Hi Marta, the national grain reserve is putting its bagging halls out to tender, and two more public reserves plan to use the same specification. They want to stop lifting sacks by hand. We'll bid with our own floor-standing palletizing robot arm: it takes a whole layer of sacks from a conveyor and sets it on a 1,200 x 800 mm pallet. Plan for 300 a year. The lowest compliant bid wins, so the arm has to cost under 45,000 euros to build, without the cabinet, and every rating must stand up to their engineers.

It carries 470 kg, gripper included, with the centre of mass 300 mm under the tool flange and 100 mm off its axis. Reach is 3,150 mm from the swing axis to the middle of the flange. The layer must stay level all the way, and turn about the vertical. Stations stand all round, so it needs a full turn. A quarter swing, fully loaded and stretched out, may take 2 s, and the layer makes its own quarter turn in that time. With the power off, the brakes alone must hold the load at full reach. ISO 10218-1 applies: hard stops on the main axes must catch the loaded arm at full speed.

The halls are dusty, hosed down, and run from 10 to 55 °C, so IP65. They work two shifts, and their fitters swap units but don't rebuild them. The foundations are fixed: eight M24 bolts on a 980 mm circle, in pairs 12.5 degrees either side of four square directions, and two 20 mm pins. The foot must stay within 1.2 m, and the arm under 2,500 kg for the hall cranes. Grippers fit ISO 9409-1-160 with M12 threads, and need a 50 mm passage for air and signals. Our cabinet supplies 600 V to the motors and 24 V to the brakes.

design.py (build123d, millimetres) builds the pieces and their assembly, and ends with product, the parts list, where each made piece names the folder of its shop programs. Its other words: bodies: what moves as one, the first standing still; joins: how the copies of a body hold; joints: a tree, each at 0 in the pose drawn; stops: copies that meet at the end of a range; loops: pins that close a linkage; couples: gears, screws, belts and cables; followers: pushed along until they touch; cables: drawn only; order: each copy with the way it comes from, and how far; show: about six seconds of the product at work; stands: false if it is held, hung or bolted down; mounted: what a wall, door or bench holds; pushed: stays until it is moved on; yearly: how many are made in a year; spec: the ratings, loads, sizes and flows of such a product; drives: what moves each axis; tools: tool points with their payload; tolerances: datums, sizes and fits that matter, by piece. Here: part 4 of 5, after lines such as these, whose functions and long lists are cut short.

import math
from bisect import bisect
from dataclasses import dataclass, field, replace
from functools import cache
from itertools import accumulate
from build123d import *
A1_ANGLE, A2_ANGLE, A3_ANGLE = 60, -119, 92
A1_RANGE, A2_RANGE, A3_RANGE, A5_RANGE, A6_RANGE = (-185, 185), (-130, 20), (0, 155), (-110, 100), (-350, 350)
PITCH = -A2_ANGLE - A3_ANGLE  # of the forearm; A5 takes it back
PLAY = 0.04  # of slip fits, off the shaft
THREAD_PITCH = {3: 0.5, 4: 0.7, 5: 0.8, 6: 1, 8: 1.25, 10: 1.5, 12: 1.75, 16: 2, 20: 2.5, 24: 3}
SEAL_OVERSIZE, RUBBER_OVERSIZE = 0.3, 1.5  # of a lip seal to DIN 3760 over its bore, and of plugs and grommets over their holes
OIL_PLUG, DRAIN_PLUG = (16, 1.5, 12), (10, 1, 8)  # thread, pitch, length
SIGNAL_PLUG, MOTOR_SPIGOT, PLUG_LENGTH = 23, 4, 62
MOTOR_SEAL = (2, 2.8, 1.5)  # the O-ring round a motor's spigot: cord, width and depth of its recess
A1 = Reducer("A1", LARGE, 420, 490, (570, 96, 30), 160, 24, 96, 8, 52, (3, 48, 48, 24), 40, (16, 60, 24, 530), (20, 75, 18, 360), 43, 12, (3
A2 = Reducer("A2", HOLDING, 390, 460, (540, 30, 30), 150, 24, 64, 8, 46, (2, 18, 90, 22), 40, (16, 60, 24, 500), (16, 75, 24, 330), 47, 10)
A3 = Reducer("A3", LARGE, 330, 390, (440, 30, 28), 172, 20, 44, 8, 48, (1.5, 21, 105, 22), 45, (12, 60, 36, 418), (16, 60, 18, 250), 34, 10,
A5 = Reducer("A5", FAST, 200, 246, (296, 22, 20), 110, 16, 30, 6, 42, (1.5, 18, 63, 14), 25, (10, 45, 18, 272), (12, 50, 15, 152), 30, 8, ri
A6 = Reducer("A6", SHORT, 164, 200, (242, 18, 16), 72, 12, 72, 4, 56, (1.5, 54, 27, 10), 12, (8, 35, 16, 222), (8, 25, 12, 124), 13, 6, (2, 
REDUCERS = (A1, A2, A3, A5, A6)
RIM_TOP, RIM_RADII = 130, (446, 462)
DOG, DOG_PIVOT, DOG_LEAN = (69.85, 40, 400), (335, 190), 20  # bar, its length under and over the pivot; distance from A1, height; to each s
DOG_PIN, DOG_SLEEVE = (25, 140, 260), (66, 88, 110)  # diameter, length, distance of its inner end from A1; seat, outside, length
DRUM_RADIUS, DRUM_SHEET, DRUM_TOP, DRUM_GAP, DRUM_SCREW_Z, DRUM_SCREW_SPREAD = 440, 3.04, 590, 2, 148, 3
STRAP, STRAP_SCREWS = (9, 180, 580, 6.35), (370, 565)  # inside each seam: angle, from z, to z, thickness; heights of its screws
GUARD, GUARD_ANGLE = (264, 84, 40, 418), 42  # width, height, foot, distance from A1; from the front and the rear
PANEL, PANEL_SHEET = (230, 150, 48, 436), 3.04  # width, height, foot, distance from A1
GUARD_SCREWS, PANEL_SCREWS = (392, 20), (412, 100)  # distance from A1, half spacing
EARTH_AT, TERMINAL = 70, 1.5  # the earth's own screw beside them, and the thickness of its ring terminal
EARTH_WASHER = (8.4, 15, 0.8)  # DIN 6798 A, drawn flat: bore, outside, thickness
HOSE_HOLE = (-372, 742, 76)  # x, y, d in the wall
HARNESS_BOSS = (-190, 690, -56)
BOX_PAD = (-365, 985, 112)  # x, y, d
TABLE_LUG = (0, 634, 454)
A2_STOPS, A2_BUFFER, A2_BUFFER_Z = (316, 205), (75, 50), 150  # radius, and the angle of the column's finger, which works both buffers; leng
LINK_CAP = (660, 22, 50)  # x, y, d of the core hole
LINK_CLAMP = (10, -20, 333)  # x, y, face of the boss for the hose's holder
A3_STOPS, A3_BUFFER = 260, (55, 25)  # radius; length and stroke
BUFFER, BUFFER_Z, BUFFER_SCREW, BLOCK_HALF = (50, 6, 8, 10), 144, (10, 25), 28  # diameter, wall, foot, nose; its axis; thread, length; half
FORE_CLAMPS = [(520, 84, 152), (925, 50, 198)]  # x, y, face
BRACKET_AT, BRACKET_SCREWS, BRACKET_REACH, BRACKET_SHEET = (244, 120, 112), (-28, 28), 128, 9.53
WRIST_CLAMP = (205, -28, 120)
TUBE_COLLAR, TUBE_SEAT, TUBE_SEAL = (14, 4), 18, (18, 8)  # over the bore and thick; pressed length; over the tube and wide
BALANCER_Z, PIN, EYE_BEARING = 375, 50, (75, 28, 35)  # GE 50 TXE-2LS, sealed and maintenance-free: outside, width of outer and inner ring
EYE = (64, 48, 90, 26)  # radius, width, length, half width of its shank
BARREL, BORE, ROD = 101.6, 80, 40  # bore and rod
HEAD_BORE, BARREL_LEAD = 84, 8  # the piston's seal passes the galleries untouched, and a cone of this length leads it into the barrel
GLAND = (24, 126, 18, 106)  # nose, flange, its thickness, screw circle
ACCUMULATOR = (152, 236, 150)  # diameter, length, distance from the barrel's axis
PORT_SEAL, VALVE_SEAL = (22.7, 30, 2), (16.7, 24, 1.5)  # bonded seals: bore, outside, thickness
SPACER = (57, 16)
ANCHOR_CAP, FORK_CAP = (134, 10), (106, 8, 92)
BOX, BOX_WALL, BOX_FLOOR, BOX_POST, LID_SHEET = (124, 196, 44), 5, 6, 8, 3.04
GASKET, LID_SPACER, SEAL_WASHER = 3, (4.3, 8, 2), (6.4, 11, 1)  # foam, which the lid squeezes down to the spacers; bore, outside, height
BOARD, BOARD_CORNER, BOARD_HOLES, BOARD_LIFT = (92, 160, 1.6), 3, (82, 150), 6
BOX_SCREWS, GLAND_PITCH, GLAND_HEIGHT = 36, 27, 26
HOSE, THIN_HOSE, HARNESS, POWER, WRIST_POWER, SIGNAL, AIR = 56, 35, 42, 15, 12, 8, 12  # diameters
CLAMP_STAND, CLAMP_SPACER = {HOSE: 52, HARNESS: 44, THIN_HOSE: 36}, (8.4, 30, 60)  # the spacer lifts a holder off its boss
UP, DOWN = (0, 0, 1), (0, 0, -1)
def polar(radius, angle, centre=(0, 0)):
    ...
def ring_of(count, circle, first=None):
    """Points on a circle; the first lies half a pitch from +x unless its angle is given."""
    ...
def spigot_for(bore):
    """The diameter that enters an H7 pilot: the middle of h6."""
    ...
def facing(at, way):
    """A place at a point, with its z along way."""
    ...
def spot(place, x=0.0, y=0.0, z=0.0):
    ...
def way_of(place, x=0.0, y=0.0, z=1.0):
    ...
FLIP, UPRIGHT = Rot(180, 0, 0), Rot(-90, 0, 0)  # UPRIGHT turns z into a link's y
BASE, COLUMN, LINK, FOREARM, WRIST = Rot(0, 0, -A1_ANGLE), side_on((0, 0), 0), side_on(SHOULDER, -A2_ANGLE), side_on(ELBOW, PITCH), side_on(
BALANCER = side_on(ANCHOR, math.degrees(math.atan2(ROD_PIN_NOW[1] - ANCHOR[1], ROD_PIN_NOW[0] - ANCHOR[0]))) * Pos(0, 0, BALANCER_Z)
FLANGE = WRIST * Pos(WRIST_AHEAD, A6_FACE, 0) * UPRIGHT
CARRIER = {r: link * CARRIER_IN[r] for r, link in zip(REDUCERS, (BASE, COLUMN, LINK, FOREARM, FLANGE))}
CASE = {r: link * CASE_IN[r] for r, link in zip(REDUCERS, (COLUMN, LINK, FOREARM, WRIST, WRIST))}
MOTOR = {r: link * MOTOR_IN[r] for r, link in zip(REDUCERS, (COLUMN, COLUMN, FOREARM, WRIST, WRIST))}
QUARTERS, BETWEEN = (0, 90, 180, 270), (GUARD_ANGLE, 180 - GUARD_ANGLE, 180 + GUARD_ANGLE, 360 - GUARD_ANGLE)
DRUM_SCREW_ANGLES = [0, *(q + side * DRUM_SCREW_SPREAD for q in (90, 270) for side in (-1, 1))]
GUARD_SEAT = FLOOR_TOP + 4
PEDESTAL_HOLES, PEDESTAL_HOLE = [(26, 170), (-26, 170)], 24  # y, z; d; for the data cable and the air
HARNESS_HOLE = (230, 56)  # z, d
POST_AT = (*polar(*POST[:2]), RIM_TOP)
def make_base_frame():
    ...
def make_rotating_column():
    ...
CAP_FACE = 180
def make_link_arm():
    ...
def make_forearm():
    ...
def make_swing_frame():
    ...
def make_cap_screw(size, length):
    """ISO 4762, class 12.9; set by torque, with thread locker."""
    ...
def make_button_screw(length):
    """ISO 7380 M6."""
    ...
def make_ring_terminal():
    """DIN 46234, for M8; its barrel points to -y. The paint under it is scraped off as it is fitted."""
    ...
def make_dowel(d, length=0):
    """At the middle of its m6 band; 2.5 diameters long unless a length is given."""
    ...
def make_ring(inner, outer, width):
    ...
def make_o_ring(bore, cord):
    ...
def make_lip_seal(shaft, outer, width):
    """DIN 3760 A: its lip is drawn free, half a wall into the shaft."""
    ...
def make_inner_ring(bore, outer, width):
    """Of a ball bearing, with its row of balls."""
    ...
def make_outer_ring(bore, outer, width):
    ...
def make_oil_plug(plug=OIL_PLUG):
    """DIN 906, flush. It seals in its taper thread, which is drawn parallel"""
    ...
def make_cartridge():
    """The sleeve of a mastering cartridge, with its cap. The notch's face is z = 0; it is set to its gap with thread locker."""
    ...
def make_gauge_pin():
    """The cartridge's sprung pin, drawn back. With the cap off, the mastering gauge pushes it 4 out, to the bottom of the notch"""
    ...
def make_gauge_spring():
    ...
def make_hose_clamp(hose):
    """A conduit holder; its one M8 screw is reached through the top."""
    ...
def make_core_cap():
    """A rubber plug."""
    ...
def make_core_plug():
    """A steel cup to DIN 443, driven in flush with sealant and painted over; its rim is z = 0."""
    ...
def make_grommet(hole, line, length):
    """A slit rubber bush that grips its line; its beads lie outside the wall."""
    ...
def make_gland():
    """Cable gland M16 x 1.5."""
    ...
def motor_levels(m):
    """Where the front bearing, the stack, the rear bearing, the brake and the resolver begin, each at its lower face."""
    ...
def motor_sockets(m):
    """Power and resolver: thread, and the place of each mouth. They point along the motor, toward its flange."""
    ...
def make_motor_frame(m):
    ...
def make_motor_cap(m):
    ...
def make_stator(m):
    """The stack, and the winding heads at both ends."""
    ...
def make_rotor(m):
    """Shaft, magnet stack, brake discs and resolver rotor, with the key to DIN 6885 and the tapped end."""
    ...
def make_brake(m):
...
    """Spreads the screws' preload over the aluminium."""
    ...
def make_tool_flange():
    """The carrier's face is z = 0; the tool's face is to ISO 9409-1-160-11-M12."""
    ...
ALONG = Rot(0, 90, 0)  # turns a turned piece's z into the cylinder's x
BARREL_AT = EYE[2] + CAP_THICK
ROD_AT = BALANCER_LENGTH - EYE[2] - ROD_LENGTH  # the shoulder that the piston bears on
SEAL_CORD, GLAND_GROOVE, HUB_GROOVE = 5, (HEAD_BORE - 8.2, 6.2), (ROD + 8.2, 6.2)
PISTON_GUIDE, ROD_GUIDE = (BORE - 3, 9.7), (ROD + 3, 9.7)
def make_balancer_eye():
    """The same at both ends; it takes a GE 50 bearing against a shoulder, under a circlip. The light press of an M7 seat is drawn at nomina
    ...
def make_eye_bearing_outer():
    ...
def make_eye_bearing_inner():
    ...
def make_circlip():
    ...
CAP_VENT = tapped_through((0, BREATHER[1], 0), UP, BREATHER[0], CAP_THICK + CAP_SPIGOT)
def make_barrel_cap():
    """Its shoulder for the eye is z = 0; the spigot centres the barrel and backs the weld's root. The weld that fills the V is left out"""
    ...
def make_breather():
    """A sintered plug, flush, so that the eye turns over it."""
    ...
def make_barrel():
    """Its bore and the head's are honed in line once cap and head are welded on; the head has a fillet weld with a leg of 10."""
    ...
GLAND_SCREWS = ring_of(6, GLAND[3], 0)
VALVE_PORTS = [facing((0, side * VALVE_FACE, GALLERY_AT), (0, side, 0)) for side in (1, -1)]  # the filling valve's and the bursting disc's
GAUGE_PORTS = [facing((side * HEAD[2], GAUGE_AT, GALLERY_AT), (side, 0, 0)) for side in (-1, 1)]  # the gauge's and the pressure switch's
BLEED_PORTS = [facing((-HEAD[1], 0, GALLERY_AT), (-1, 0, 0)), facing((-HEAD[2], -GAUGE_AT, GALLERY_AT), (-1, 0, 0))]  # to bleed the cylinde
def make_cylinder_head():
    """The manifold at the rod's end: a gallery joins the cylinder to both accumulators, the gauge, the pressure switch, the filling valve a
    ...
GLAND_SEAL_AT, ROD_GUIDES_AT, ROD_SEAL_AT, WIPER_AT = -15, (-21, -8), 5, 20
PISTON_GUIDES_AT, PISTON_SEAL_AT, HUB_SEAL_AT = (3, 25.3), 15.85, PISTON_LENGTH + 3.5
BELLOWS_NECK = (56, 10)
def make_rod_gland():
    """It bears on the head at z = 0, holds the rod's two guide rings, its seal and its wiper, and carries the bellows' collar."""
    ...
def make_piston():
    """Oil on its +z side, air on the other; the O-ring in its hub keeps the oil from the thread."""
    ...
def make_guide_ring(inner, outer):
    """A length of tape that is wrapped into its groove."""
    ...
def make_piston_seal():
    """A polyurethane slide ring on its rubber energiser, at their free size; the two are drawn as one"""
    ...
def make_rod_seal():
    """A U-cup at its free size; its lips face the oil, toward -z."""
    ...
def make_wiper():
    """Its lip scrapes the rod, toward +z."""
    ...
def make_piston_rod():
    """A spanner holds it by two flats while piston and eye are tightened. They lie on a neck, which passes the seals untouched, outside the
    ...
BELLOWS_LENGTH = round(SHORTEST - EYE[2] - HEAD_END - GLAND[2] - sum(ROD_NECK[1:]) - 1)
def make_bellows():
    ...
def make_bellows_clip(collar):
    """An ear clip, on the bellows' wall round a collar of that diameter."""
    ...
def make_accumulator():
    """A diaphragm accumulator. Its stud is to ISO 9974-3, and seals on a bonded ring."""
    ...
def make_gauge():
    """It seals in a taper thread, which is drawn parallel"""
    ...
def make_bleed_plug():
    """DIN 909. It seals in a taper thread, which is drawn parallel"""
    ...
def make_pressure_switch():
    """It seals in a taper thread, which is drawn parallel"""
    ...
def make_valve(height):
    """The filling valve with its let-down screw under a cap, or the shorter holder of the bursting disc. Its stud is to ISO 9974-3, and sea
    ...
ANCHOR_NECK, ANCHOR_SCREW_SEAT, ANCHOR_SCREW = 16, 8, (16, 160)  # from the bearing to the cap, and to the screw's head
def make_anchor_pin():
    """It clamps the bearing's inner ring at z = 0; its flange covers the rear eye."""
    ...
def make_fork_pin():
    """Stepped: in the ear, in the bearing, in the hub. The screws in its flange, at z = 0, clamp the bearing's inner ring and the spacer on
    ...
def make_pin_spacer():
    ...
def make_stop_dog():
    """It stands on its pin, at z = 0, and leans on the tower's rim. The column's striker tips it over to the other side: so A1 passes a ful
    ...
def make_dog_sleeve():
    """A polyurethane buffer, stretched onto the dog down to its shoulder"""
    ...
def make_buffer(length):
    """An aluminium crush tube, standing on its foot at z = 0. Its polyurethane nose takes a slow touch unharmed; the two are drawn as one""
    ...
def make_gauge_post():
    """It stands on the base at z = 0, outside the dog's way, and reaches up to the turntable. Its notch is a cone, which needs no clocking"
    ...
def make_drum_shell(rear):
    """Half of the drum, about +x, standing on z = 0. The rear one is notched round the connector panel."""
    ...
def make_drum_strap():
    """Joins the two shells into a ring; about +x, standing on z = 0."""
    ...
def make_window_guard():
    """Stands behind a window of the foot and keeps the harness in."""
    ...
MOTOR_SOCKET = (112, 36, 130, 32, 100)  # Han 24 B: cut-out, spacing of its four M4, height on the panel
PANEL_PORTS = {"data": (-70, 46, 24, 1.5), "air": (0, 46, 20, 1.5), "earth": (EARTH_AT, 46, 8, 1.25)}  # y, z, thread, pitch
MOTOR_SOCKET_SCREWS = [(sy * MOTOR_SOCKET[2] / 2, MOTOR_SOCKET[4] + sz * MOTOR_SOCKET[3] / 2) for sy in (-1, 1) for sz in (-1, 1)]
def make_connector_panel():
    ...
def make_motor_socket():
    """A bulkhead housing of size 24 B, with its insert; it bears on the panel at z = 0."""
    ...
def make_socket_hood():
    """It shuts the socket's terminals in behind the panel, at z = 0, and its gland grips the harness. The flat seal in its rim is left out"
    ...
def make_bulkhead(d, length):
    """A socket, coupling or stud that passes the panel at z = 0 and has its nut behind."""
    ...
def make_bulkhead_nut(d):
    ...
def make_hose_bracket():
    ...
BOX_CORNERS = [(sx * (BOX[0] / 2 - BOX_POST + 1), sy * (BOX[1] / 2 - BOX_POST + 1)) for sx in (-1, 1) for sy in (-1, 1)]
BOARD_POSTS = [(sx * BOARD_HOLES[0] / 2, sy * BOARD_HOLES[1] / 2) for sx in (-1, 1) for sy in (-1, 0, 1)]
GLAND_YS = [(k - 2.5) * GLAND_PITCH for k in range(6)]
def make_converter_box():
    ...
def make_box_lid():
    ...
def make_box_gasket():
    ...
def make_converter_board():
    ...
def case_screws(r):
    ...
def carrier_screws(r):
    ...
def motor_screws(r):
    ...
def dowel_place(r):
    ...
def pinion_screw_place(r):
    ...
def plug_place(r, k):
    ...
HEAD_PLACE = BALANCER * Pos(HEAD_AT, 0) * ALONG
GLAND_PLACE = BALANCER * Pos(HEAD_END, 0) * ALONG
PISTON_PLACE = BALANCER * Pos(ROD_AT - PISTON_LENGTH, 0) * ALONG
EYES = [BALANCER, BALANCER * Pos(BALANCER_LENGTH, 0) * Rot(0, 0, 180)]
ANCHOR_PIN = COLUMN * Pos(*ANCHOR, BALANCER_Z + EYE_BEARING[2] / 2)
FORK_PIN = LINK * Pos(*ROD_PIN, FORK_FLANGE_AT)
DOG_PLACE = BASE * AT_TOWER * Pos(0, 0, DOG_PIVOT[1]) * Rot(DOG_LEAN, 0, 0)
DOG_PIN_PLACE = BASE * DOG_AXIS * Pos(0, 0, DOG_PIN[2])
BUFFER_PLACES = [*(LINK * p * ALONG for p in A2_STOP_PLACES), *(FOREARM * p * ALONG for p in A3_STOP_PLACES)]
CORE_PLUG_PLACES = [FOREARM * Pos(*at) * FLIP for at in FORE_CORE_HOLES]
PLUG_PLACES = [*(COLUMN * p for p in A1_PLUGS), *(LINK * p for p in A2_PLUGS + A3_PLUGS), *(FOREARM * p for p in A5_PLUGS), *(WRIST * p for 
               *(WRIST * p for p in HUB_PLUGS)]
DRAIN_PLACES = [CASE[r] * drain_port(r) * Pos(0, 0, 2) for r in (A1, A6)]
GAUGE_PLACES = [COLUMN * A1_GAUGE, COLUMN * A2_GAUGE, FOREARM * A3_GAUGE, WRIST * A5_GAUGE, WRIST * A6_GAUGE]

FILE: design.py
GUARD_PLACES = [BASE * Rot(0, 0, q) * Pos(GUARD[3], 0, GUARD_SEAT) for q in BETWEEN]
PANEL_PLACE = BASE * Rot(0, 0, 180) * Pos(PANEL[3], 0, RIM_TOP)
ON_PANEL = PANEL_PLACE * Location(Plane.YZ)
HOOD_PLACE = ON_PANEL * Pos(0, MOTOR_SOCKET[4], -PANEL_SHEET) * FLIP
BOX_PLACE = COLUMN * Pos(BOX_PAD[0], BOX_PAD[1], 0) * UPRIGHT
BOX_GLANDS = [BOX_PLACE * facing((BOX[0] / 2, y, GLAND_HEIGHT), (1, 0, 0)) for y in GLAND_YS]
BRACKET_PLACE = FOREARM * Pos(*BRACKET_AT)
ON_SPACER = Pos(0, 0, CLAMP_SPACER[2])
SPACER_PLACES = [WRIST * Pos(*WRIST_CLAMP), COLUMN * Pos(*HARNESS_BOSS) * UPRIGHT]
HOSE_CLAMPS = [COLUMN * Pos(*TABLE_LUG), BRACKET_PLACE * Pos(0, BRACKET_REACH, BRACKET_SHEET) * Rot(0, 0, -20), LINK * Pos(*LINK_CLAMP) * Rot(0, 0, 10)]
THIN_CLAMPS = [*(FOREARM * Pos(*at) * Rot(0, 0, turn) for at, turn in zip(FORE_CLAMPS, (-18, -14))), SPACER_PLACES[0] * ON_SPACER]
HARNESS_CLAMP = SPACER_PLACES[1] * ON_SPACER * Rot(0, 0, 164)

GROMMETS = {  # body, place, hole, line, length between the beads
    "Harness grommet": ("base", BASE * facing((-248, 0, HARNESS_HOLE[0]), (1, 0, 0)), HARNESS_HOLE[1], HARNESS, 38),
    "Hose grommet": ("column", COLUMN * Pos(*HOSE_HOLE[:2], 202), HOSE_HOLE[2], HOSE, 60),
    "Data grommet": ("base", BASE * facing((-266, *PEDESTAL_HOLES[0]), (1, 0, 0)), PEDESTAL_HOLE, SIGNAL, 47),
    "Air grommet": ("base", BASE * facing((-266, *PEDESTAL_HOLES[1]), (1, 0, 0)), PEDESTAL_HOLE, AIR, 47)}

DRUM_SCREWS = [BASE * facing((*polar(DRUM_RADIUS, a), DRUM_SCREW_Z), (*polar(1, a), 0)) for a in DRUM_SCREW_ANGLES]
STRAP_PLACES = [BASE * Rot(0, 0, q) * Pos(0, 0, STRAP[1]) for q in (90, 270)]
STRAP_SCREW_PLACES = [BASE * facing((*polar(DRUM_RADIUS, a), z), (*polar(1, a), 0)) for q in (0, 180) for a in (q - 90 + DRUM_SCREW_SPREAD, q + 90 - DRUM_SCREW_SPREAD) for z in STRAP_SCREWS]
GUARD_SCREW_PLACES = [place * Pos(GUARD_SCREWS[0] - GUARD[3], side * GUARD_SCREWS[1], DRUM_SHEET) for place in GUARD_PLACES for side in (-1, 1)]
PANEL_SCREW_PLACES = [PANEL_PLACE * Pos(PANEL_SCREWS[0] - PANEL[3], side * PANEL_SCREWS[1], PANEL_SHEET) for side in (-1, 1)]
EARTH_PLACE = PANEL_PLACE * Pos(PANEL_SCREWS[0] - PANEL[3], EARTH_AT, PANEL_SHEET)
SOCKET_SCREW_PLACES = [ON_PANEL * Pos(y, z, 4) for y, z in MOTOR_SOCKET_SCREWS]
GLAND_SCREW_PLACES = [GLAND_PLACE * Pos(x, y, GLAND[2]) for x, y in GLAND_SCREWS]
FORK_SCREW_PLACES = [FORK_PIN * Pos(x, y, FORK_CAP[1]) for x, y in ring_of(4, FORK_CAP[2])]
BRACKET_SCREW_PLACES = [BRACKET_PLACE * Pos(0, y, BRACKET_SHEET) for y in BRACKET_SCREWS]
BOX_SCREW_PLACES = [BOX_PLACE * Pos(0, y, BOX_FLOOR) for y in (-BOX_SCREWS, BOX_SCREWS)]
BOARD_SCREW_PLACES = [BOX_PLACE * Pos(x, y, BOX_FLOOR + BOARD_LIFT + BOARD[2]) for x, y in BOARD_POSTS]
LID_SCREW_PLACES = [BOX_PLACE * Pos(x, y, BOX[2] + LID_SPACER[2] + LID_SHEET) for x, y in BOX_CORNERS]
ACCUMULATOR_PORTS = [HEAD_PLACE * Pos(0, side * ACCUMULATOR[2]) * FLIP for side in (-1, 1)]
VALVE_PLACES = [HEAD_PLACE * p * Pos(0, 0, VALVE_SEAL[2]) for p in VALVE_PORTS]
SWITCH_PLACE = HEAD_PLACE * GAUGE_PORTS[1]


def port(name):
    return ON_PANEL * Pos(*PANEL_PORTS[name][:2])


def centre_bearing_place(r):
    return CARRIER[r] * Pos(0, 0, r.length - centre_bearing(r)[2])


if __name__ == "__main__":
    assembly = Compound(children=[
        BASE * make_base_frame(),  # Base frame-1
        COLUMN * make_rotating_column(),  # Rotating column-1
        LINK * make_link_arm(),  # Link arm-1
        FOREARM * make_forearm(),  # Forearm-1
        WRIST * make_swing_frame(),  # Swing frame-1
        FLANGE * make_tool_flange(),  # Tool flange-1
        BASE * Pos(0, 0, RIM_TOP) * make_drum_shell(False),  # Front drum shell-1
        BASE * Rot(0, 0, 180) * Pos(0, 0, RIM_TOP) * make_drum_shell(True),  # Rear drum shell-1
        *[place * make_window_guard() for place in GUARD_PLACES],  # Window guard
        *[place * make_button_screw(10) for place in DRUM_SCREWS],  # Drum screw
        *[place * make_drum_strap() for place in STRAP_PLACES],  # Drum strap
        *[place * make_button_screw(10) for place in STRAP_SCREW_PLACES],  # Strap screw
        *[place * make_button_screw(10) for place in GUARD_SCREW_PLACES],  # Guard screw
        PANEL_PLACE * make_connector_panel(),  # Connector panel-1
        *[place * make_cap_screw(8, 20) for place in PANEL_SCREW_PLACES],  # Panel screw
        ON_PANEL * Pos(0, MOTOR_SOCKET[4]) * make_motor_socket(),  # Motor socket X30-1
        HOOD_PLACE * make_socket_hood(),  # Socket hood-1
        *[place * make_cap_screw(4, 16) for place in SOCKET_SCREW_PLACES],  # Socket screw
        EARTH_PLACE * make_ring_terminal(),  # Earth terminal-1
        EARTH_PLACE * Pos(0, 0, TERMINAL + EARTH_WASHER[2]) * make_cap_screw(8, 20),  # Earth screw-1
        port("data") * make_bulkhead(PANEL_PORTS["data"][2], 26),  # Data socket X31-1
        port("data") * Pos(0, 0, -PANEL_SHEET - 5) * make_bulkhead_nut(PANEL_PORTS["data"][2]),  # Data socket X31 nut-1
        port("air") * make_bulkhead(PANEL_PORTS["air"][2], 34),  # Air coupling-1
        port("air") * Pos(0, 0, -PANEL_SHEET - 5) * make_bulkhead_nut(PANEL_PORTS["air"][2]),  # Air coupling nut-1
        port("earth") * make_bulkhead(PANEL_PORTS["earth"][2], 22),  # Earth stud-1
        port("earth") * Pos(0, 0, -PANEL_SHEET - EARTH_WASHER[2] - 5) * make_bulkhead_nut(PANEL_PORTS["earth"][2]),  # Earth stud nut-1
        *[place * make_ring(*EARTH_WASHER) for place in (port("earth") * Pos(0, 0, -PANEL_SHEET - EARTH_WASHER[2]), EARTH_PLACE * Pos(0, 0, TERMINAL))],  # Toothed washer

        CASE[A1] * make_reducer_case(A1),  # A1 reducer case-1
        CARRIER[A1] * make_reducer_carrier(A1),  # A1 reducer carrier-1
        *[place * make_inner_ring(*main_bearing(A1)) for place in main_bearings(A1)],  # A1 main bearing inner ring
        *[place * make_outer_ring(*main_bearing(A1)) for place in main_bearings(A1)],  # A1 main bearing outer ring
        *[place * make_cycloid_disc(A1) for place in discs_of(A1)],  # A1 cycloid disc
        *[place * make_crankshaft(A1) for place in cranks(A1)],  # A1 crankshaft
        *[place * make_planet_gear(A1) for place in cranks(A1, A1.planets_at)],  # A1 planet gear
        *[place * make_crank_bearing(A1) for place in crank_bearings(A1)],  # A1 crank bearing
        CASE[A1] * Pos(0, 0, A1.spigot + 2) * make_lip_seal(spigot_for(A1.carrier), A1.carrier + A1.race, A1.race / 2),  # A1 output seal-1
        CASE[A1] * Pos(0, 0, A1.seat + 7) * make_o_ring(A1.pilot - 5.4, 3),  # A1 case O-ring-1
        CARRIER[A1] * Pos(0, 0, 1.2) * make_o_ring(face_seal(A1), 3),  # A1 carrier O-ring-1
        CARRIER[A1] * Rot(0, 0, sun_angle(A1) % 360) * make_centre_gear(A1),  # A1 centre gear-1
        centre_bearing_place(A1) * make_inner_ring(*centre_bearing(A1)),  # A1 centre bearing inner ring-1
        centre_bearing_place(A1) * make_outer_ring(*centre_bearing(A1)),  # A1 centre bearing outer ring-1
        CARRIER[A1] * make_cable_tube(A1),  # A1 cable tube-1
        CASE[A1] * Pos(0, 0, tube_length(A1) - 6) * FLIP * make_lip_seal(A1.tube[0], A1.tube[0] + TUBE_SEAL[0] + SEAL_OVERSIZE, TUBE_SEAL[1]),  # A1 tube seal-1
        *[place * make_cap_screw(*A1.case_screws[:2]) for place in case_screws(A1)],  # A1 case screw
        *[place * make_cap_screw(*A1.carrier_screws[:2]) for place in carrier_screws(A1)],  # A1 carrier screw
        dowel_place(A1) * make_dowel(A1.dowel),  # A1 dowel-1
        rotor_place(A1) * make_pinion(A1),  # A1 pinion-1
        pinion_screw_place(A1) * make_cap_screw(*pinion_screw(A1)),  # A1 pinion screw-1
        MOTOR[A1] * make_motor_frame(A1.motor),  # A1 motor frame-1
        MOTOR[A1] * make_motor_cap(A1.motor),  # A1 motor cap-1
        MOTOR[A1] * make_stator(A1.motor),  # A1 motor stator-1
        rotor_place(A1) * make_rotor(A1.motor),  # A1 motor rotor-1
        MOTOR[A1] * make_brake(A1.motor),  # A1 motor brake-1
        MOTOR[A1] * Pos(0, 0, motor_levels(A1.motor)[4]) * make_resolver(),  # A1 resolver-1
        *[place * make_inner_ring(*A1.motor.bearing) for place in motor_bearings(A1)],  # A1 motor bearing inner ring
        *[place * make_outer_ring(*A1.motor.bearing) for place in motor_bearings(A1)],  # A1 motor bearing outer ring
        MOTOR[A1] * Pos(0, 0, -4) * make_lip_seal(A1.motor.bearing[0], A1.motor.bearing[0] + 16, 7),  # A1 motor shaft seal-1
        MOTOR[A1] * Pos(0, 0, MOTOR_SEAL[2] / 2) * make_o_ring(A1.motor.pilot, MOTOR_SEAL[0]),  # A1 motor O-ring-1
        *[place * make_cap_screw(*A1.motor.screw) for place in motor_screws(A1)],  # A1 motor screw
        plug_place(A1, 0) * make_round_plug(A1.motor.power_plug),  # A1 power plug-1
        plug_place(A1, 1) * make_round_plug(SIGNAL_PLUG),  # A1 resolver plug-1

        CASE[A2] * make_reducer_case(A2),  # A2 reducer case-1
        CARRIER[A2] * make_reducer_carrier(A2),  # A2 reducer carrier-1
        *[place * make_inner_ring(*main_bearing(A2)) for place in main_bearings(A2)],  # A2 main bearing inner ring
        *[place * make_outer_ring(*main_bearing(A2)) for place in main_bearings(A2)],  # A2 main bearing outer ring
        *[place * make_cycloid_disc(A2) for place in discs_of(A2)],  # A2 cycloid disc
        *[place * make_crankshaft(A2) for place in cranks(A2)],  # A2 crankshaft
        *[place * make_planet_gear(A2) for place in cranks(A2, A2.planets_at)],  # A2 planet gear
        *[place * make_crank_bearing(A2) for place in crank_bearings(A2)],  # A2 crank bearing
        CASE[A2] * Pos(0, 0, A2.spigot + 2) * make_lip_seal(spigot_for(A2.carrier), A2.carrier + A2.race, A2.race / 2),  # A2 output seal-1
        CASE[A2] * Pos(0, 0, A2.seat + 7) * make_o_ring(A2.pilot - 5.4, 3),  # A2 case O-ring-1
        CARRIER[A2] * Pos(0, 0, 1.2) * make_o_ring(face_seal(A2), 3),  # A2 carrier O-ring-1
        *[place * make_cap_screw(*A2.case_screws[:2]) for place in case_screws(A2)],  # A2 case screw
        *[place * make_cap_screw(*A2.carrier_screws[:2]) for place in carrier_screws(A2)],  # A2 carrier screw
        dowel_place(A2) * make_dowel(A2.dowel),  # A2 dowel-1
        rotor_place(A2) * make_pinion(A2),  # A2 pinion-1
        pinion_screw_place(A2) * make_cap_screw(*pinion_screw(A2)),  # A2 pinion screw-1
        MOTOR[A2] * make_motor_frame(A2.motor),  # A2 motor frame-1
        MOTOR[A2] * make_motor_cap(A2.motor),  # A2 motor cap-1
        MOTOR[A2] * make_stator(A2.motor),  # A2 motor stator-1
        rotor_place(A2) * make_rotor(A2.motor),  # A2 motor rotor-1
        MOTOR[A2] * make_brake(A2.motor),  # A2 motor brake-1
        MOTOR[A2] * Pos(0, 0, motor_levels(A2.motor)[4]) * make_resolver(),  # A2 resolver-1
        *[place * make_inner_ring(*A2.motor.bearing) for place in motor_bearings(A2)],  # A2 motor bearing inner ring
        *[place * make_outer_ring(*A2.motor.bearing) for place in motor_bearings(A2)],  # A2 motor bearing outer ring
        MOTOR[A2] * Pos(0, 0, -4) * make_lip_seal(A2.motor.bearing[0], A2.motor.bearing[0] + 16, 7),  # A2 motor shaft seal-1
        MOTOR[A2] * Pos(0, 0, MOTOR_SEAL[2] / 2) * make_o_ring(A2.motor.pilot, MOTOR_SEAL[0]),  # A2 motor O-ring-1

        *[place * make_cap_screw(*A2.motor.screw) for place in motor_screws(A2)],  # A2 motor screw
        plug_place(A2, 0) * make_round_plug(A2.motor.power_plug),  # A2 power plug-1
        plug_place(A2, 1) * make_round_plug(SIGNAL_PLUG),  # A2 resolver plug-1

        CASE[A3] * make_reducer_case(A3),  # A3 reducer case-1
        CARRIER[A3] * make_reducer_carrier(A3),  # A3 reducer carrier-1
        *[place * make_inner_ring(*main_bearing(A3)) for place in main_bearings(A3)],  # A3 main bearing inner ring
        *[place * make_outer_ring(*main_bearing(A3)) for place in main_bearings(A3)],  # A3 main bearing outer ring
        *[place * make_cycloid_disc(A3) for place in discs_of(A3)],  # A3 cycloid disc
        *[place * make_crankshaft(A3) for place in cranks(A3)],  # A3 crankshaft
        *[place * make_planet_gear(A3) for place in cranks(A3, A3.planets_at)],  # A3 planet gear
        *[place * make_crank_bearing(A3) for place in crank_bearings(A3)],  # A3 crank bearing
        CASE[A3] * Pos(0, 0, A3.spigot + 2) * make_lip_seal(spigot_for(A3.carrier), A3.carrier + A3.race, A3.race / 2),  # A3 output seal-1
        CASE[A3] * Pos(0, 0, A3.seat + 7) * make_o_ring(A3.pilot - 5.4, 3),  # A3 case O-ring-1
        CARRIER[A3] * Pos(0, 0, 1.2) * make_o_ring(face_seal(A3), 3),  # A3 carrier O-ring-1
        *[place * make_cap_screw(*A3.case_screws[:2]) for place in case_screws(A3)],  # A3 case screw
        *[place * make_cap_screw(*A3.carrier_screws[:2]) for place in carrier_screws(A3)],  # A3 carrier screw
        dowel_place(A3) * make_dowel(A3.dowel),  # A3 dowel-1
        rotor_place(A3) * make_pinion(A3),  # A3 pinion-1
        pinion_screw_place(A3) * make_cap_screw(*pinion_screw(A3)),  # A3 pinion screw-1
        MOTOR[A3] * make_motor_frame(A3.motor),  # A3 motor frame-1
        MOTOR[A3] * make_motor_cap(A3.motor),  # A3 motor cap-1
        MOTOR[A3] * make_stator(A3.motor),  # A3 motor stator-1
        rotor_place(A3) * make_rotor(A3.motor),  # A3 motor rotor-1
        MOTOR[A3] * make_brake(A3.motor),  # A3 motor brake-1
        MOTOR[A3] * Pos(0, 0, motor_levels(A3.motor)[4]) * make_resolver(),  # A3 resolver-1
        *[place * make_inner_ring(*A3.motor.bearing) for place in motor_bearings(A3)],  # A3 motor bearing inner ring
        *[place * make_outer_ring(*A3.motor.bearing) for place in motor_bearings(A3)],  # A3 motor bearing outer ring
        MOTOR[A3] * Pos(0, 0, -4) * make_lip_seal(A3.motor.bearing[0], A3.motor.bearing[0] + 16, 7),  # A3 motor shaft seal-1
        MOTOR[A3] * Pos(0, 0, MOTOR_SEAL[2] / 2) * make_o_ring(A3.motor.pilot, MOTOR_SEAL[0]),  # A3 motor O-ring-1
        *[place * make_cap_screw(*A3.motor.screw) for place in motor_screws(A3)],  # A3 motor screw
        plug_place(A3, 0) * make_round_plug(A3.motor.power_plug),  # A3 power plug-1
        plug_place(A3, 1) * make_round_plug(SIGNAL_PLUG),  # A3 resolver plug-1

        CASE[A5] * make_reducer_case(A5),  # A5 reducer case-1
        CARRIER[A5] * make_reducer_carrier(A5),  # A5 reducer carrier-1
        *[place * make_inner_ring(*main_bearing(A5)) for place in main_bearings(A5)],  # A5 main bearing inner ring
        *[place * make_outer_ring(*main_bearing(A5)) for place in main_bearings(A5)],  # A5 main bearing outer ring
        *[place * make_cycloid_disc(A5) for place in discs_of(A5)],  # A5 cycloid disc
        *[place * make_crankshaft(A5) for place in cranks(A5)],  # A5 crankshaft
        *[place * make_planet_gear(A5) for place in cranks(A5, A5.planets_at)],  # A5 planet gear
        *[place * make_crank_bearing(A5) for place in crank_bearings(A5)],  # A5 crank bearing
        CASE[A5] * Pos(0, 0, A5.spigot + 2) * make_lip_seal(spigot_for(A5.carrier), A5.carrier + A5.race, A5.race / 2),  # A5 output seal-1
        CASE[A5] * Pos(0, 0, A5.seat + 7) * make_o_ring(A5.pilot - 5.4, 3),  # A5 case O-ring-1
        CARRIER[A5] * Pos(0, 0, 1.2) * make_o_ring(face_seal(A5), 3),  # A5 carrier O-ring-1
        *[place * make_cap_screw(*A5.case_screws[:2]) for place in case_screws(A5)],  # A5 case screw
        *[place * make_cap_screw(*A5.carrier_screws[:2]) for place in carrier_screws(A5)],  # A5 carrier screw
        dowel_place(A5) * make_dowel(A5.dowel),  # A5 dowel-1
        CARRIER[A5] * Pos(0, 0, -A5.wall - A5.ring) * make_pressure_ring(A5),  # A5 pressure ring-1
        rotor_place(A5) * make_pinion(A5),  # A5 pinion-1
        pinion_screw_place(A5) * make_cap_screw(*pinion_screw(A5)),  # A5 pinion screw-1
        MOTOR[A5] * make_motor_frame(A5.motor),  # A5 motor frame-1
        MOTOR[A5] * make_motor_cap(A5.motor),  # A5 motor cap-1
        MOTOR[A5] * make_stator(A5.motor),  # A5 motor stator-1
        rotor_place(A5) * make_rotor(A5.motor),  # A5 motor rotor-1
        MOTOR[A5] * make_brake(A5.motor),  # A5 motor brake-1
        MOTOR[A5] * Pos(0, 0, motor_levels(A5.motor)[4]) * make_resolver(),  # A5 resolver-1
        *[place * make_inner_ring(*A5.motor.bearing) for place in motor_bearings(A5)],  # A5 motor bearing inner ring
        *[place * make_outer_ring(*A5.motor.bearing) for place in motor_bearings(A5)],  # A5 motor bearing outer ring
        MOTOR[A5] * Pos(0, 0, -4) * make_lip_seal(A5.motor.bearing[0], A5.motor.bearing[0] + 16, 7),  # A5 motor shaft seal-1
        MOTOR[A5] * Pos(0, 0, MOTOR_SEAL[2] / 2) * make_o_ring(A5.motor.pilot, MOTOR_SEAL[0]),  # A5 motor O-ring-1
        *[place * make_cap_screw(*A5.motor.screw) for place in motor_screws(A5)],  # A5 motor screw
        plug_place(A5, 0) * make_round_plug(A5.motor.power_plug),  # A5 power plug-1
        plug_place(A5, 1) * make_round_plug(SIGNAL_PLUG),  # A5 resolver plug-1

        CASE[A6] * make_reducer_case(A6),  # A6 reducer case-1
        CARRIER[A6] * make_reducer_carrier(A6),  # A6 reducer carrier-1
        *[place * make_inner_ring(*main_bearing(A6)) for place in main_bearings(A6)],  # A6 main bearing inner ring
        *[place * make_outer_ring(*main_bearing(A6)) for place in main_bearings(A6)],  # A6 main bearing outer ring
        *[place * make_cycloid_disc(A6) for place in discs_of(A6)],  # A6 cycloid disc
        *[place * make_crankshaft(A6) for place in cranks(A6)],  # A6 crankshaft
        *[place * make_planet_gear(A6) for place in cranks(A6, A6.planets_at)],  # A6 planet gear
        *[place * make_crank_bearing(A6) for place in crank_bearings(A6)],  # A6 crank bearing
        CASE[A6] * Pos(0, 0, A6.spigot + 2) * make_lip_seal(spigot_for(A6.carrier), A6.carrier + A6.race, A6.race / 2),  # A6 output seal-1
        CASE[A6] * Pos(0, 0, A6.seat + 7) * make_o_ring(A6.pilot - 5.4, 3),  # A6 case O-ring-1
        CARRIER[A6] * Pos(0, 0, 1.2) * make_o_ring(face_seal(A6), 3),  # A6 carrier O-ring-1
        CARRIER[A6] * Rot(0, 0, sun_angle(A6) % 360) * make_centre_gear(A6),  # A6 centre gear-1
        centre_bearing_place(A6) * make_inner_ring(*centre_bearing(A6)),  # A6 centre bearing inner ring-1
        centre_bearing_place(A6) * make_outer_ring(*centre_bearing(A6)),  # A6 centre bearing outer ring-1
        CARRIER[A6] * make_cable_tube(A6),  # A6 cable tube-1
        CASE[A6] * Pos(0, 0, tube_length(A6) - 6) * FLIP * make_lip_seal(A6.tube[0], A6.tube[0] + TUBE_SEAL[0] + SEAL_OVERSIZE, TUBE_SEAL[1]),  # A6 tube seal-1
        *[place * make_cap_screw(*A6.case_screws[:2]) for place in case_screws(A6)],  # A6 case screw
        *[place * make_cap_screw(*A6.carrier_screws[:2]) for place in carrier_screws(A6)],  # A6 carrier screw
        dowel_place(A6) * make_dowel(A6.dowel),  # A6 dowel-1
        rotor_place(A6) * make_pinion(A6),  # A6 pinion-1
        pinion_screw_place(A6) * make_cap_screw(*pinion_screw(A6)),  # A6 pinion screw-1
        MOTOR[A6] * make_motor_frame(A6.motor),  # A6 motor frame-1
        MOTOR[A6] * make_motor_cap(A6.motor),  # A6 motor cap-1
        MOTOR[A6] * make_stator(A6.motor),  # A6 motor stator-1
        rotor_place(A6) * make_rotor(A6.motor),  # A6 motor rotor-1
        MOTOR[A6] * make_brake(A6.motor),  # A6 motor brake-1
        MOTOR[A6] * Pos(0, 0, motor_levels(A6.motor)[4]) * make_resolver(),  # A6 resolver-1
        *[place * make_inner_ring(*A6.motor.bearing) for place in motor_bearings(A6)],  # A6 motor bearing inner ring
        *[place * make_outer_ring(*A6.motor.bearing) for place in motor_bearings(A6)],  # A6 motor bearing outer ring
        MOTOR[A6] * Pos(0, 0, -4) * make_lip_seal(A6.motor.bearing[0], A6.motor.bearing[0] + 16, 7),  # A6 motor shaft seal-1
        MOTOR[A6] * Pos(0, 0, MOTOR_SEAL[2] / 2) * make_o_ring(A6.motor.pilot, MOTOR_SEAL[0]),  # A6 motor O-ring-1
        *[place * make_cap_screw(*A6.motor.screw) for place in motor_screws(A6)],  # A6 motor screw
        plug_place(A6, 0) * make_round_plug(A6.motor.power_plug),  # A6 power plug-1
        plug_place(A6, 1) * make_round_plug(SIGNAL_PLUG),  # A6 resolver plug-1

        *[place * make_balancer_eye() for place in EYES],  # Balancer eye
        *[place * make_eye_bearing_outer() for place in EYES],  # Eye bearing outer ring
        *[place * make_eye_bearing_inner() for place in EYES],  # Eye bearing inner ring
        *[place * Pos(0, 0, EYE_BEARING[1] / 2) * make_circlip() for place in EYES],  # Eye circlip
        *[place * Pos(0, 0, -EYE_BEARING[2] / 2 - SPACER[1]) * make_pin_spacer() for place in EYES],  # Pin spacer
        BALANCER * Pos(EYE[2], 0) * ALONG * make_barrel_cap(),  # Barrel cap-1
        BALANCER * Pos(EYE[2], 0) * ALONG * facing(CAP_VENT.at, DOWN) * make_breather(),  # Breather-1
        BALANCER * Pos(BARREL_AT, 0) * ALONG * make_barrel(),  # Barrel-1
        HEAD_PLACE * make_cylinder_head(),  # Cylinder head-1
        GLAND_PLACE * make_rod_gland(),  # Rod gland-1
        *[place * make_cap_screw(10, 35) for place in GLAND_SCREW_PLACES],  # Gland screw
        PISTON_PLACE * make_piston(),  # Piston-1
        BALANCER * Pos(ROD_AT, 0) * ALONG * make_piston_rod(),  # Piston rod-1
        PISTON_PLACE * Pos(0, 0, PISTON_SEAL_AT) * make_piston_seal(),  # Piston seal-1
        *[PISTON_PLACE * Pos(0, 0, z) * make_guide_ring(PISTON_GUIDE[0], BORE - 2 * PLAY) for z in PISTON_GUIDES_AT],  # Piston guide ring
        PISTON_PLACE * Pos(0, 0, HUB_SEAL_AT + HUB_GROOVE[1] / 2) * make_o_ring(ROD - 0.8, SEAL_CORD),  # Hub O-ring-1
        GLAND_PLACE * Pos(0, 0, GLAND_SEAL_AT + GLAND_GROOVE[1] / 2) * make_o_ring(HEAD_BORE - 9.2, SEAL_CORD),  # Gland O-ring-1
        *[GLAND_PLACE * Pos(0, 0, z) * make_guide_ring(ROD + 2 * PLAY, ROD_GUIDE[0]) for z in ROD_GUIDES_AT],  # Rod guide ring
        GLAND_PLACE * Pos(0, 0, ROD_SEAL_AT) * make_rod_seal(),  # Rod seal-1
        GLAND_PLACE * Pos(0, 0, WIPER_AT) * make_wiper(),  # Rod wiper-1
        GLAND_PLACE * Pos(0, 0, GLAND[2]) * make_bellows(),  # Rod bellows-1
        GLAND_PLACE * Pos(0, 0, GLAND[2] + 1.5) * make_bellows_clip(BELLOWS_NECK[0]),  # Bellows clip-1
        GLAND_PLACE * Pos(0, 0, GLAND[2] + BELLOWS_LENGTH - 8) * make_bellows_clip(ROD + 0.4),  # Rod clip-1
        *[place * Pos(0, 0, PORT_SEAL[2]) * make_accumulator() for place in ACCUMULATOR_PORTS],  # Accumulator
        *[place * make_ring(*PORT_SEAL) for place in ACCUMULATOR_PORTS],  # Accumulator seal
        HEAD_PLACE * GAUGE_PORTS[0] * make_gauge(),  # Pressure gauge-1
        SWITCH_PLACE * make_pressure_switch(),  # Pressure switch-1
        *[HEAD_PLACE * place * make_bleed_plug() for place in BLEED_PORTS],  # Bleed plug
        VALVE_PLACES[0] * make_valve(26),  # Filling valve-1
        VALVE_PLACES[1] * make_valve(15),  # Bursting disc-1
        *[HEAD_PLACE * place * make_ring(*VALVE_SEAL) for place in VALVE_PORTS],  # Valve seal
        ANCHOR_PIN * make_anchor_pin(),  # Anchor pin-1
        ANCHOR_PIN * Pos(0, 0, ANCHOR_SCREW_SEAT) * make_cap_screw(*ANCHOR_SCREW),  # Anchor screw-1
        FORK_PIN * make_fork_pin(),  # Fork pin-1
        *[place * make_cap_screw(6, 20) for place in FORK_SCREW_PLACES],  # Fork pin screw

        DOG_PLACE * make_stop_dog(),  # Stop dog-1
        DOG_PLACE * Pos(0, 0, DOG[2] - DOG_SLEEVE[2]) * make_dog_sleeve(),  # A1 stop buffer-1
        DOG_PIN_PLACE * make_dowel(*DOG_PIN[:2]),  # Stop pin-1
        *[place * make_buffer(A2_BUFFER[0]) for place in BUFFER_PLACES[:2]],  # A2 stop buffer
        *[place * make_buffer(A3_BUFFER[0]) for place in BUFFER_PLACES[2:]],  # A3 stop buffer
        *[place * Pos(0, 0, BUFFER[2]) * make_cap_screw(*BUFFER_SCREW) for place in BUFFER_PLACES],  # Stop screw
        *[place * make_oil_plug() for place in PLUG_PLACES],  # Oil plug
        *[place * make_oil_plug(DRAIN_PLUG) for place in DRAIN_PLACES],  # Drain plug
        *[place * make_cartridge() for place in GAUGE_PLACES],  # Mastering cartridge
        *[place * make_gauge_pin() for place in GAUGE_PLACES],  # Gauge pin
        *[place * make_gauge_spring() for place in GAUGE_PLACES],  # Gauge spring
        BASE * Pos(*POST_AT) * make_gauge_post(),  # Gauge post-1
        LINK * Pos(*LINK_CAP[:2], CAP_FACE) * FLIP * make_core_cap(),  # Core hole cap-1
        *[place * make_core_plug() for place in CORE_PLUG_PLACES],  # Core plug
        BRACKET_PLACE * make_hose_bracket(),  # Hose bracket-1
        *[place * make_cap_screw(8, 25) for place in BRACKET_SCREW_PLACES],  # Bracket screw
        *[place * make_hose_clamp(HOSE) for place in HOSE_CLAMPS],  # Hose clamp
        *[place * make_hose_clamp(THIN_HOSE) for place in THIN_CLAMPS],  # Thin hose clamp
        HARNESS_CLAMP * make_hose_clamp(HARNESS),  # Harness clamp-1
        *[place * Pos(0, 0, 9) * make_cap_screw(8, 20) for place in HOSE_CLAMPS + THIN_CLAMPS[:2]],  # Clamp screw
        *[place * make_ring(*CLAMP_SPACER) for place in SPACER_PLACES],  # Clamp spacer
        *[place * ON_SPACER * Pos(0, 0, 9) * make_cap_screw(8, 20 + CLAMP_SPACER[2]) for place in SPACER_PLACES],  # Spacer screw
        BOX_PLACE * make_converter_box(),  # Converter box-1
        *[place * make_ring(*SEAL_WASHER) for place in BOX_SCREW_PLACES],  # Sealing washer
        *[place * Pos(0, 0, SEAL_WASHER[2]) * make_button_screw(16) for place in BOX_SCREW_PLACES],  # Box screw
        BOX_PLACE * Pos(0, 0, BOX_FLOOR + BOARD_LIFT) * make_converter_board(),  # Converter board-1
        *[place * make_cap_screw(3, 8) for place in BOARD_SCREW_PLACES],  # Board screw
        BOX_PLACE * Pos(0, 0, BOX[2]) * make_box_gasket(),  # Box gasket-1
        *[BOX_PLACE * Pos(x, y, BOX[2]) * make_ring(*LID_SPACER) for x, y in BOX_CORNERS],  # Lid spacer
        BOX_PLACE * Pos(0, 0, BOX[2] + LID_SPACER[2]) * make_box_lid(),  # Box lid-1
        *[place * make_cap_screw(4, 12) for place in LID_SCREW_PLACES],  # Lid screw
        *[place * make_gland() for place in BOX_GLANDS],  # Cable gland
        GROMMETS["Harness grommet"][1] * make_grommet(*GROMMETS["Harness grommet"][2:]),  # Harness grommet-1
        GROMMETS["Hose grommet"][1] * make_grommet(*GROMMETS["Hose grommet"][2:]),  # Hose grommet-1
        GROMMETS["Data grommet"][1] * make_grommet(*GROMMETS["Data grommet"][2:]),  # Data grommet-1
        GROMMETS["Air grommet"][1] * make_grommet(*GROMMETS["Air grommet"][2:]),  # Air grommet-1
    ])


# ================================================================ the product
ORANGE, BLACK, STEEL = "#f4720b paint", "#17191a paint", "steel"
LINKS = {A1: ("base", "column"), A2: ("column", "link arm"), A3: ("link arm", "forearm"), A5: ("forearm", "wrist"), A6: ("flange", "wrist")}  # that hold the carrier and the case
# Rated and peak N m, degrees a second. Rated is 0.85 of motor torque times ratio, or the reducer's own rating where that is lower (all but A1).
# A5 keeps the flange level with A2 and A3 both at full speed.
RATINGS = {A1: (8750, 22000, 84), A2: (9000, 22500, 78), A3: (9000, 22500, 73), A5: (2150, 5400, 151), A6: (950, 2400, 177)}
# Each axis has its own range here; the controller also keeps the wrist off the column, which A2 and A3 together can reach
RANGES = {A1: [a - A1_ANGLE for a in A1_RANGE], A2: [a - A2_ANGLE for a in A2_RANGE], A3: [a - A3_ANGLE for a in A3_RANGE], A5: [a - PITCH for a in A5_RANGE], A6: list(A6_RANGE)}
SENSE = {A1: 1, A2: -1, A3: 1, A5: 1, A6: -1}  # of the case against the carrier, as the joint turns


def named(name, *numbers):
    return [f"{name}-{k}" for k in numbers or (1,)]


def every(name, count):
    return [f"{name}-{k + 1}" for k in range(count)]


def ones(*names):
    return [f"{name}-1" for name in names]


def made(name, material, finish, **more):
    return {name: {"folder": name.lower().replace(" ", "_"), "material": material, "finish": finish, **more}}


def bought(name, what, material=None, finish=None, **more):
    return {name: {"bought": what, **({"material": material, "finish": finish or material} if material else {}), **more}}


def screw(name, size, length):
    return {name: {"bought": f"ISO4762 M{size}x{length}", "finish": "blackened steel"}}


def thread(male, d, pitch, start, end):
    return {"male": male, "d": d, "pitch": pitch, "from": list(start), "to": list(end)}


def axial(male, d, pitch, z0, z1):
    return [thread(male, d, pitch, (0, 0, z0), (0, 0, z1))]


def joint_pieces(r):
    n, m = r.name, r.motor
    gear, motor = f"{n} cycloidal reducer {r.flange[0]}, {r.ratio:.0f}:1, with main bearings, rated {RATINGS[r][0]} N m", f"{n} {m.rating}"
    size, length, count, circle = r.carrier_screws
    holes = [thread(False, size, THREAD_PITCH[size], (x, y, 0), (x, y, length - r.wall + 3)) for x, y in ring_of(count, circle)]
    end = m.shaft[1]
    drain = {"threads": [thread(False, *DRAIN_PLUG[:2], spot(drain_port(r)), spot(drain_port(r), z=-DRAIN_PLUG[2]))]} if r.tube else {}
    pieces = bought(f"{n} reducer case", gear, STEEL, "blackened steel" if r is A6 else ORANGE, **drain) | bought(f"{n} reducer carrier", gear, STEEL, threads=holes)
    for part in ("main bearing inner ring", "main bearing outer ring", "cycloid disc", "crankshaft", "planet gear", *(("centre gear", "centre bearing inner ring", "centre bearing outer ring") if r.spur else ())):
        pieces |= bought(f"{n} {part}", gear, STEEL)
    pieces |= bought(f"{n} crank bearing", gear, STEEL)
    for part in ("output seal", "case O-ring", "carrier O-ring"):
        pieces |= bought(f"{n} {part}", gear, "rubber FKM", "black rubber")
    sockets = [thread(True, d, 1.5 if d > 30 else 1, spot(place), spot(place, z=14)) for d, place in motor_sockets(m)]
    pieces |= bought(f"{n} motor frame", motor, "aluminium", BLACK) | bought(f"{n} motor cap", motor, "aluminium", BLACK, threads=sockets) | bought(f"{n} motor stator", motor, STEEL, "copper")
    pieces |= bought(f"{n} motor rotor", motor, STEEL, threads=axial(False, m.end_screw, THREAD_PITCH[m.end_screw], end, end - 2.5 * m.end_screw - 2))
    for part in ("motor brake", "resolver", "motor bearing inner ring", "motor bearing outer ring"):
        pieces |= bought(f"{n} {part}", motor, STEEL)
    pieces |= bought(f"{n} motor shaft seal", motor, "rubber FKM", "black rubber") | bought(f"{n} motor O-ring", f"O-ring {m.pilot} x {MOTOR_SEAL[0]}", "rubber FKM", "black rubber")
    for part, d, poles in (("power plug", m.power_plug, "8 poles, 630 V"), ("resolver plug", SIGNAL_PLUG, "12 poles")):
        pieces |= bought(f"{n} {part}", f"keyed round plug M{d}, {poles}", "zinc", BLACK, grams=6 * d, threads=axial(False, d, 1.5 if d > 30 else 1, 0, 14))
    pieces |= screw(f"{n} case screw", *r.case_screws[:2]) | screw(f"{n} carrier screw", size, length) | screw(f"{n} motor screw", *m.screw) | screw(f"{n} pinion screw", *pinion_screw(r))
    pieces |= bought(f"{n} dowel", f"ISO2338 {r.dowel}x{2.5 * r.dowel:g}") | made(f"{n} pinion", "case-hardening steel 16MnCr5", STEEL)
    if r.tube:
        pieces |= made(f"{n} cable tube", "steel C45", "blackened steel") | bought(f"{n} tube seal", f"lip seal DIN 3760 {r.tube[0]} x {r.tube[0] + TUBE_SEAL[0]} x {TUBE_SEAL[1]}", "rubber FKM", "black rubber")
    return pieces


def joint_copies(r):
    """The copies of one joint: of the bought reducer and motor, and by what they move with."""
    n = r.name + " "
    own = lambda *parts: ones(*(n + p for p in parts))
    hollow = lambda *parts: own(*parts) if r.spur else []
    sets = {"carrier": own("reducer carrier", "carrier O-ring") + every(n + "main bearing inner ring", 2) + every(n + "crank bearing", 6) + hollow("centre bearing outer ring"),
            "case": own("reducer case", "output seal", "case O-ring") + every(n + "main bearing outer ring", 2),
            "stator": own("motor frame", "motor cap", "motor stator", "motor brake", "resolver", "motor shaft seal") + every(n + "motor bearing outer ring", 2),
            "rotor": own("motor rotor") + every(n + "motor bearing inner ring", 2), "centre": hollow("centre gear", "centre bearing inner ring"),
            "case screws": every(n + "case screw", r.case_screws[2]), "carrier screws": every(n + "carrier screw", r.carrier_screws[2]), "motor screws": every(n + "motor screw", 4),
            "plugs": own("power plug", "resolver plug"), "pinion": own("pinion", "pinion screw"), "tube": hollow("cable tube"), "tube seal": hollow("tube seal"), "dowel": own("dowel"), "motor seal": own("motor O-ring")}
    sets["reducer"] = sets["carrier"] + sets["case"] + sets["centre"] + every(n + "cycloid disc", 2) + every(n + "crankshaft", 3) + every(n + "planet gear", 3)
    return sets


def motor_link(r):
    return LINKS[r][not r.through]

BODIES = {
    "base": ones("Base frame"),
    "column": [*ones("Rotating column", "Anchor pin", "Anchor screw", "Eye bearing inner ring", "Pin spacer", "Hose clamp", "Clamp screw", "Converter box", "Converter board", "Box gasket", "Box lid"),
               *every("Oil plug", 2), *every("Mastering cartridge", 2), *every("Gauge pin", 2), *every("Gauge spring", 2),
               *every("Box screw", 2), *every("Board screw", 6), *every("Lid screw", 4), *every("Cable gland", 6), *every("Sealing washer", 2), *every("Lid spacer", 4),
               *ones("Hose grommet", "Drain plug", "Harness clamp"), "Clamp spacer-2", "Spacer screw-2"],
    "link arm": [*ones("Link arm", "Fork pin", "Core hole cap"), "Eye bearing inner ring-2", "Pin spacer-2", *every("Fork pin screw", 4), *named("Oil plug", 3, 4, 5, 6),
                 *every("A2 stop buffer", 2), *every("Stop screw", 2), "Hose clamp-3", "Clamp screw-3"],
    "forearm": [*ones("Forearm", "A5 pressure ring", "Hose bracket"), *every("Bracket screw", 2), "Hose clamp-2", *every("Thin hose clamp", 2), *named("Clamp screw", 2, 4, 5),
                *every("A3 stop buffer", 2), *named("Stop screw", 3, 4), *every("Core plug", 2), *named("Oil plug", 7, 8, 11, 12), "Mastering cartridge-3", "Gauge pin-3", "Gauge spring-3"],
    "wrist": ["Swing frame-1", "Thin hose clamp-3", *ones("Clamp spacer", "Spacer screw"), *named("Oil plug", 9, 10, 13, 14), "Drain plug-2", *named("Mastering cartridge", 4, 5), *named("Gauge pin", 4, 5),
              *named("Gauge spring", 4, 5)],
    "flange": ones("Tool flange"),
    "cylinder": [*ones("Balancer eye", "Eye bearing outer ring", "Eye circlip", "Barrel cap", "Breather", "Barrel", "Cylinder head", "Rod gland", "Gland O-ring", "Rod seal", "Rod wiper", "Rod bellows", "Bellows clip", "Rod clip",
                       "Pressure gauge", "Pressure switch", "Filling valve", "Bursting disc"), *every("Bleed plug", 2), *every("Gland screw", 6), *every("Rod guide ring", 2), *every("Accumulator", 2), *every("Accumulator seal", 2), *every("Valve seal", 2)],
    "rod": [*ones("Piston rod", "Piston", "Piston seal", "Hub O-ring"), *every("Piston guide ring", 2), "Balancer eye-2", "Eye bearing outer ring-2", "Eye circlip-2"],
    "stop dog": ones("Stop dog", "A1 stop buffer"),
}


def hinge(name, on, moves, place, sense=1, **more):
    return {"name": name, "type": "hinge", "on": on, "moves": moves, "at": spot(place), "axis": way_of(place, z=sense), **more}


def unit(follows, drive, ratio, *between):
    return {"follows": follows, "drive": drive, "ratio": ratio, "between": list(between), "unit": True}


JOINTS, COUPLES = [], []
for gear in REDUCERS:
    n, sets, (carrier_link, case_link) = gear.name, joint_copies(gear), LINKS[gear]
    BODIES[carrier_link] += sets["carrier"] + sets["carrier screws"] + sets["dowel"] + sets["tube"]
    BODIES[case_link] += sets["case"] + sets["case screws"] + sets["tube seal"]
    BODIES[motor_link(gear)] += sets["stator"] + sets["motor seal"] + sets["motor screws"] + sets["plugs"]
    BODIES[f"{n} rotor"] = sets["rotor"] + sets["pinion"]
    JOINTS.append(hinge(n, *(LINKS[gear][::-1] if gear is A6 else LINKS[gear]), CARRIER[gear] * Pos(0, 0, gear.length / 2), -1 if gear is A2 else 1, range=RANGES[gear]))
    JOINTS.append(hinge(f"{n} rotor", motor_link(gear), f"{n} rotor", MOTOR[gear] * Pos(0, 0, -gear.motor.frame / 2), 1 if gear.through else -1))
    for k, crank in enumerate(cranks(gear, gear.length / 2), 1):
        BODIES[f"{n} crank {k}"] = [f"{n} crankshaft-{k}", f"{n} planet gear-{k}"]
        JOINTS.append(hinge(f"{n} crank {k}", carrier_link, f"{n} crank {k}", crank))
    for k, disc in enumerate(discs_of(gear), 1):
        BODIES[f"{n} disc {k}"] = [f"{n} cycloid disc-{k}"]
        JOINTS.append(hinge(f"{n} disc {k}", f"{n} crank 1", f"{n} disc {k}", disc * Pos((3 - 2 * k) * gear.crank_circle / 2, 0, reducer_levels(gear)[5] / 2)))
    crank_1, disc_1 = f"{n} crankshaft-1", f"{n} cycloid disc-1"
    if gear is A6:  # its carrier turns; the others turn their cases
        COUPLES += [unit(f"{n} crank 1", n, SENSE[gear] * gear.pins, crank_1, f"{n} reducer carrier-1"), unit(f"{n} disc 1", f"{n} crank 1", -1, disc_1, crank_1)]
    else:
        COUPLES += [unit(f"{n} disc 1", n, -SENSE[gear] * gear.pins, disc_1, f"{n} reducer case-1"), unit(f"{n} crank 1", f"{n} disc 1", -1, crank_1, disc_1)]
    COUPLES += [unit(f"{n} disc 2", f"{n} crank 1", -1, f"{n} cycloid disc-2", crank_1), *(unit(f"{n} crank {k}", f"{n} disc 1", -1, f"{n} crankshaft-{k}", disc_1) for k in (2, 3))]
    first_stage = -gear.gears[2] / gear.gears[1]
    if gear.spur:
        BODIES[f"{n} centre gear"] = sets["centre"]
        JOINTS.append(hinge(f"{n} centre gear", carrier_link, f"{n} centre gear", centre_bearing_place(gear)))
        COUPLES.append(unit(f"{n} centre gear", f"{n} crank 1", first_stage, f"{n} centre gear-1", f"{n} planet gear-1"))
        COUPLES.append({"follows": f"{n} rotor", "drive": f"{n} centre gear", "ratio": gear.ratio / gear.pins / first_stage, "between": [f"{n} pinion-1", f"{n} centre gear-1"]})
    else:
        COUPLES.append({"follows": f"{n} rotor", "drive": f"{n} crank 1", "ratio": -gear.ratio / gear.pins, "between": [f"{n} pinion-1", f"{n} planet gear-1"]})
JOINTS += [hinge("cylinder swing", "column", "cylinder", BALANCER), {"name": "rod stroke", "type": "slide", "on": "cylinder", "moves": "rod", "at": spot(GLAND_PLACE), "axis": way_of(GLAND_PLACE)},
           hinge("stop dog", "base", "stop dog", DOG_PLACE * ALONG, -1, range=[0, 2 * DOG_LEAN])]


# ---------------------------------------------------------------- order of assembly
def put(copies, place, travel, way=UP, **more):
    return {"put": copies, "from": way_of(place, *way), "travel": travel, **more}


def put_by(copies, place, *moves):
    return {"put": copies, "path": [way_of(place, *move) for move in moves]}


def each(name, places, travel, first=1):
    return [put([f"{name}-{k}"], place, travel) for k, place in enumerate(places, first)]


def reducer_group(r):
    sets = joint_copies(r)
    tube = [put(sets["tube"], CARRIER[r], tube_length(r) + 10, DOWN)] if r.tube else []
    return {"group": f"{r.name} gear", "steps": [{"put": sets["reducer"]}, *tube]}


def reducer_into_case_link(r):
    return [reducer_group(r), put([f"@{r.name} gear"], CASE[r], r.length + 170, DOWN), put(joint_copies(r)["case screws"], CASE[r], r.case_screws[1] + 10, DOWN)]


def carrier_screwed(r, travel):
    return put(joint_copies(r)["carrier screws"], CARRIER[r], travel, DOWN)


def motor_fitted(r, travel):
    sets, n = joint_copies(r), r.name
    steps = [{"put": sets["stator"] + sets["rotor"]}, put(sets["motor seal"], MOTOR[r], 70), put(sets["pinion"][:1], MOTOR[r], 70), put(sets["pinion"][1:], MOTOR[r], pinion_screw(r)[1] + 10)]
    return [{"group": f"{n} drive", "steps": steps}, put([f"@{n} drive"], MOTOR[r], travel, DOWN), put(sets["motor screws"], MOTOR[r], travel, DOWN),
            *(put_by([plug], plug_place(r, k), (0, 0, 20), (d + 8, 0, 0), (0, 0, -travel)) for k, (plug, (d, _)) in enumerate(zip(sets["plugs"], motor_sockets(r.motor))))]


def dowel_set(r):
    return put(ones(f"{r.name} dowel"), CARRIER[r], 40)


def buffers_fitted(axis, first):
    """An axis's two buffers and their screws, which have the numbers from first on."""
    places = BUFFER_PLACES[first - 1:first + 1]
    return [*each(f"{axis} stop buffer", places, 30), *each("Stop screw", places, 120, first)]


def cartridges_set(*numbers):
    return [put([f"Mastering cartridge-{k}", f"Gauge pin-{k}", f"Gauge spring-{k}"], GAUGE_PLACES[k - 1], 60) for k in numbers]


def eye_group(k):
    place = EYES[k - 1]
    return {"group": f"eye {k}", "steps": [{"put": [f"Balancer eye-{k}"]}, put([f"Eye bearing outer ring-{k}", f"Eye bearing inner ring-{k}"], place, 60), put([f"Eye circlip-{k}"], place, 30),
                                           put([f"Pin spacer-{k}"], place, 30, DOWN)]}


FORWARD, BACK = (1, 0, 0), (-1, 0, 0)
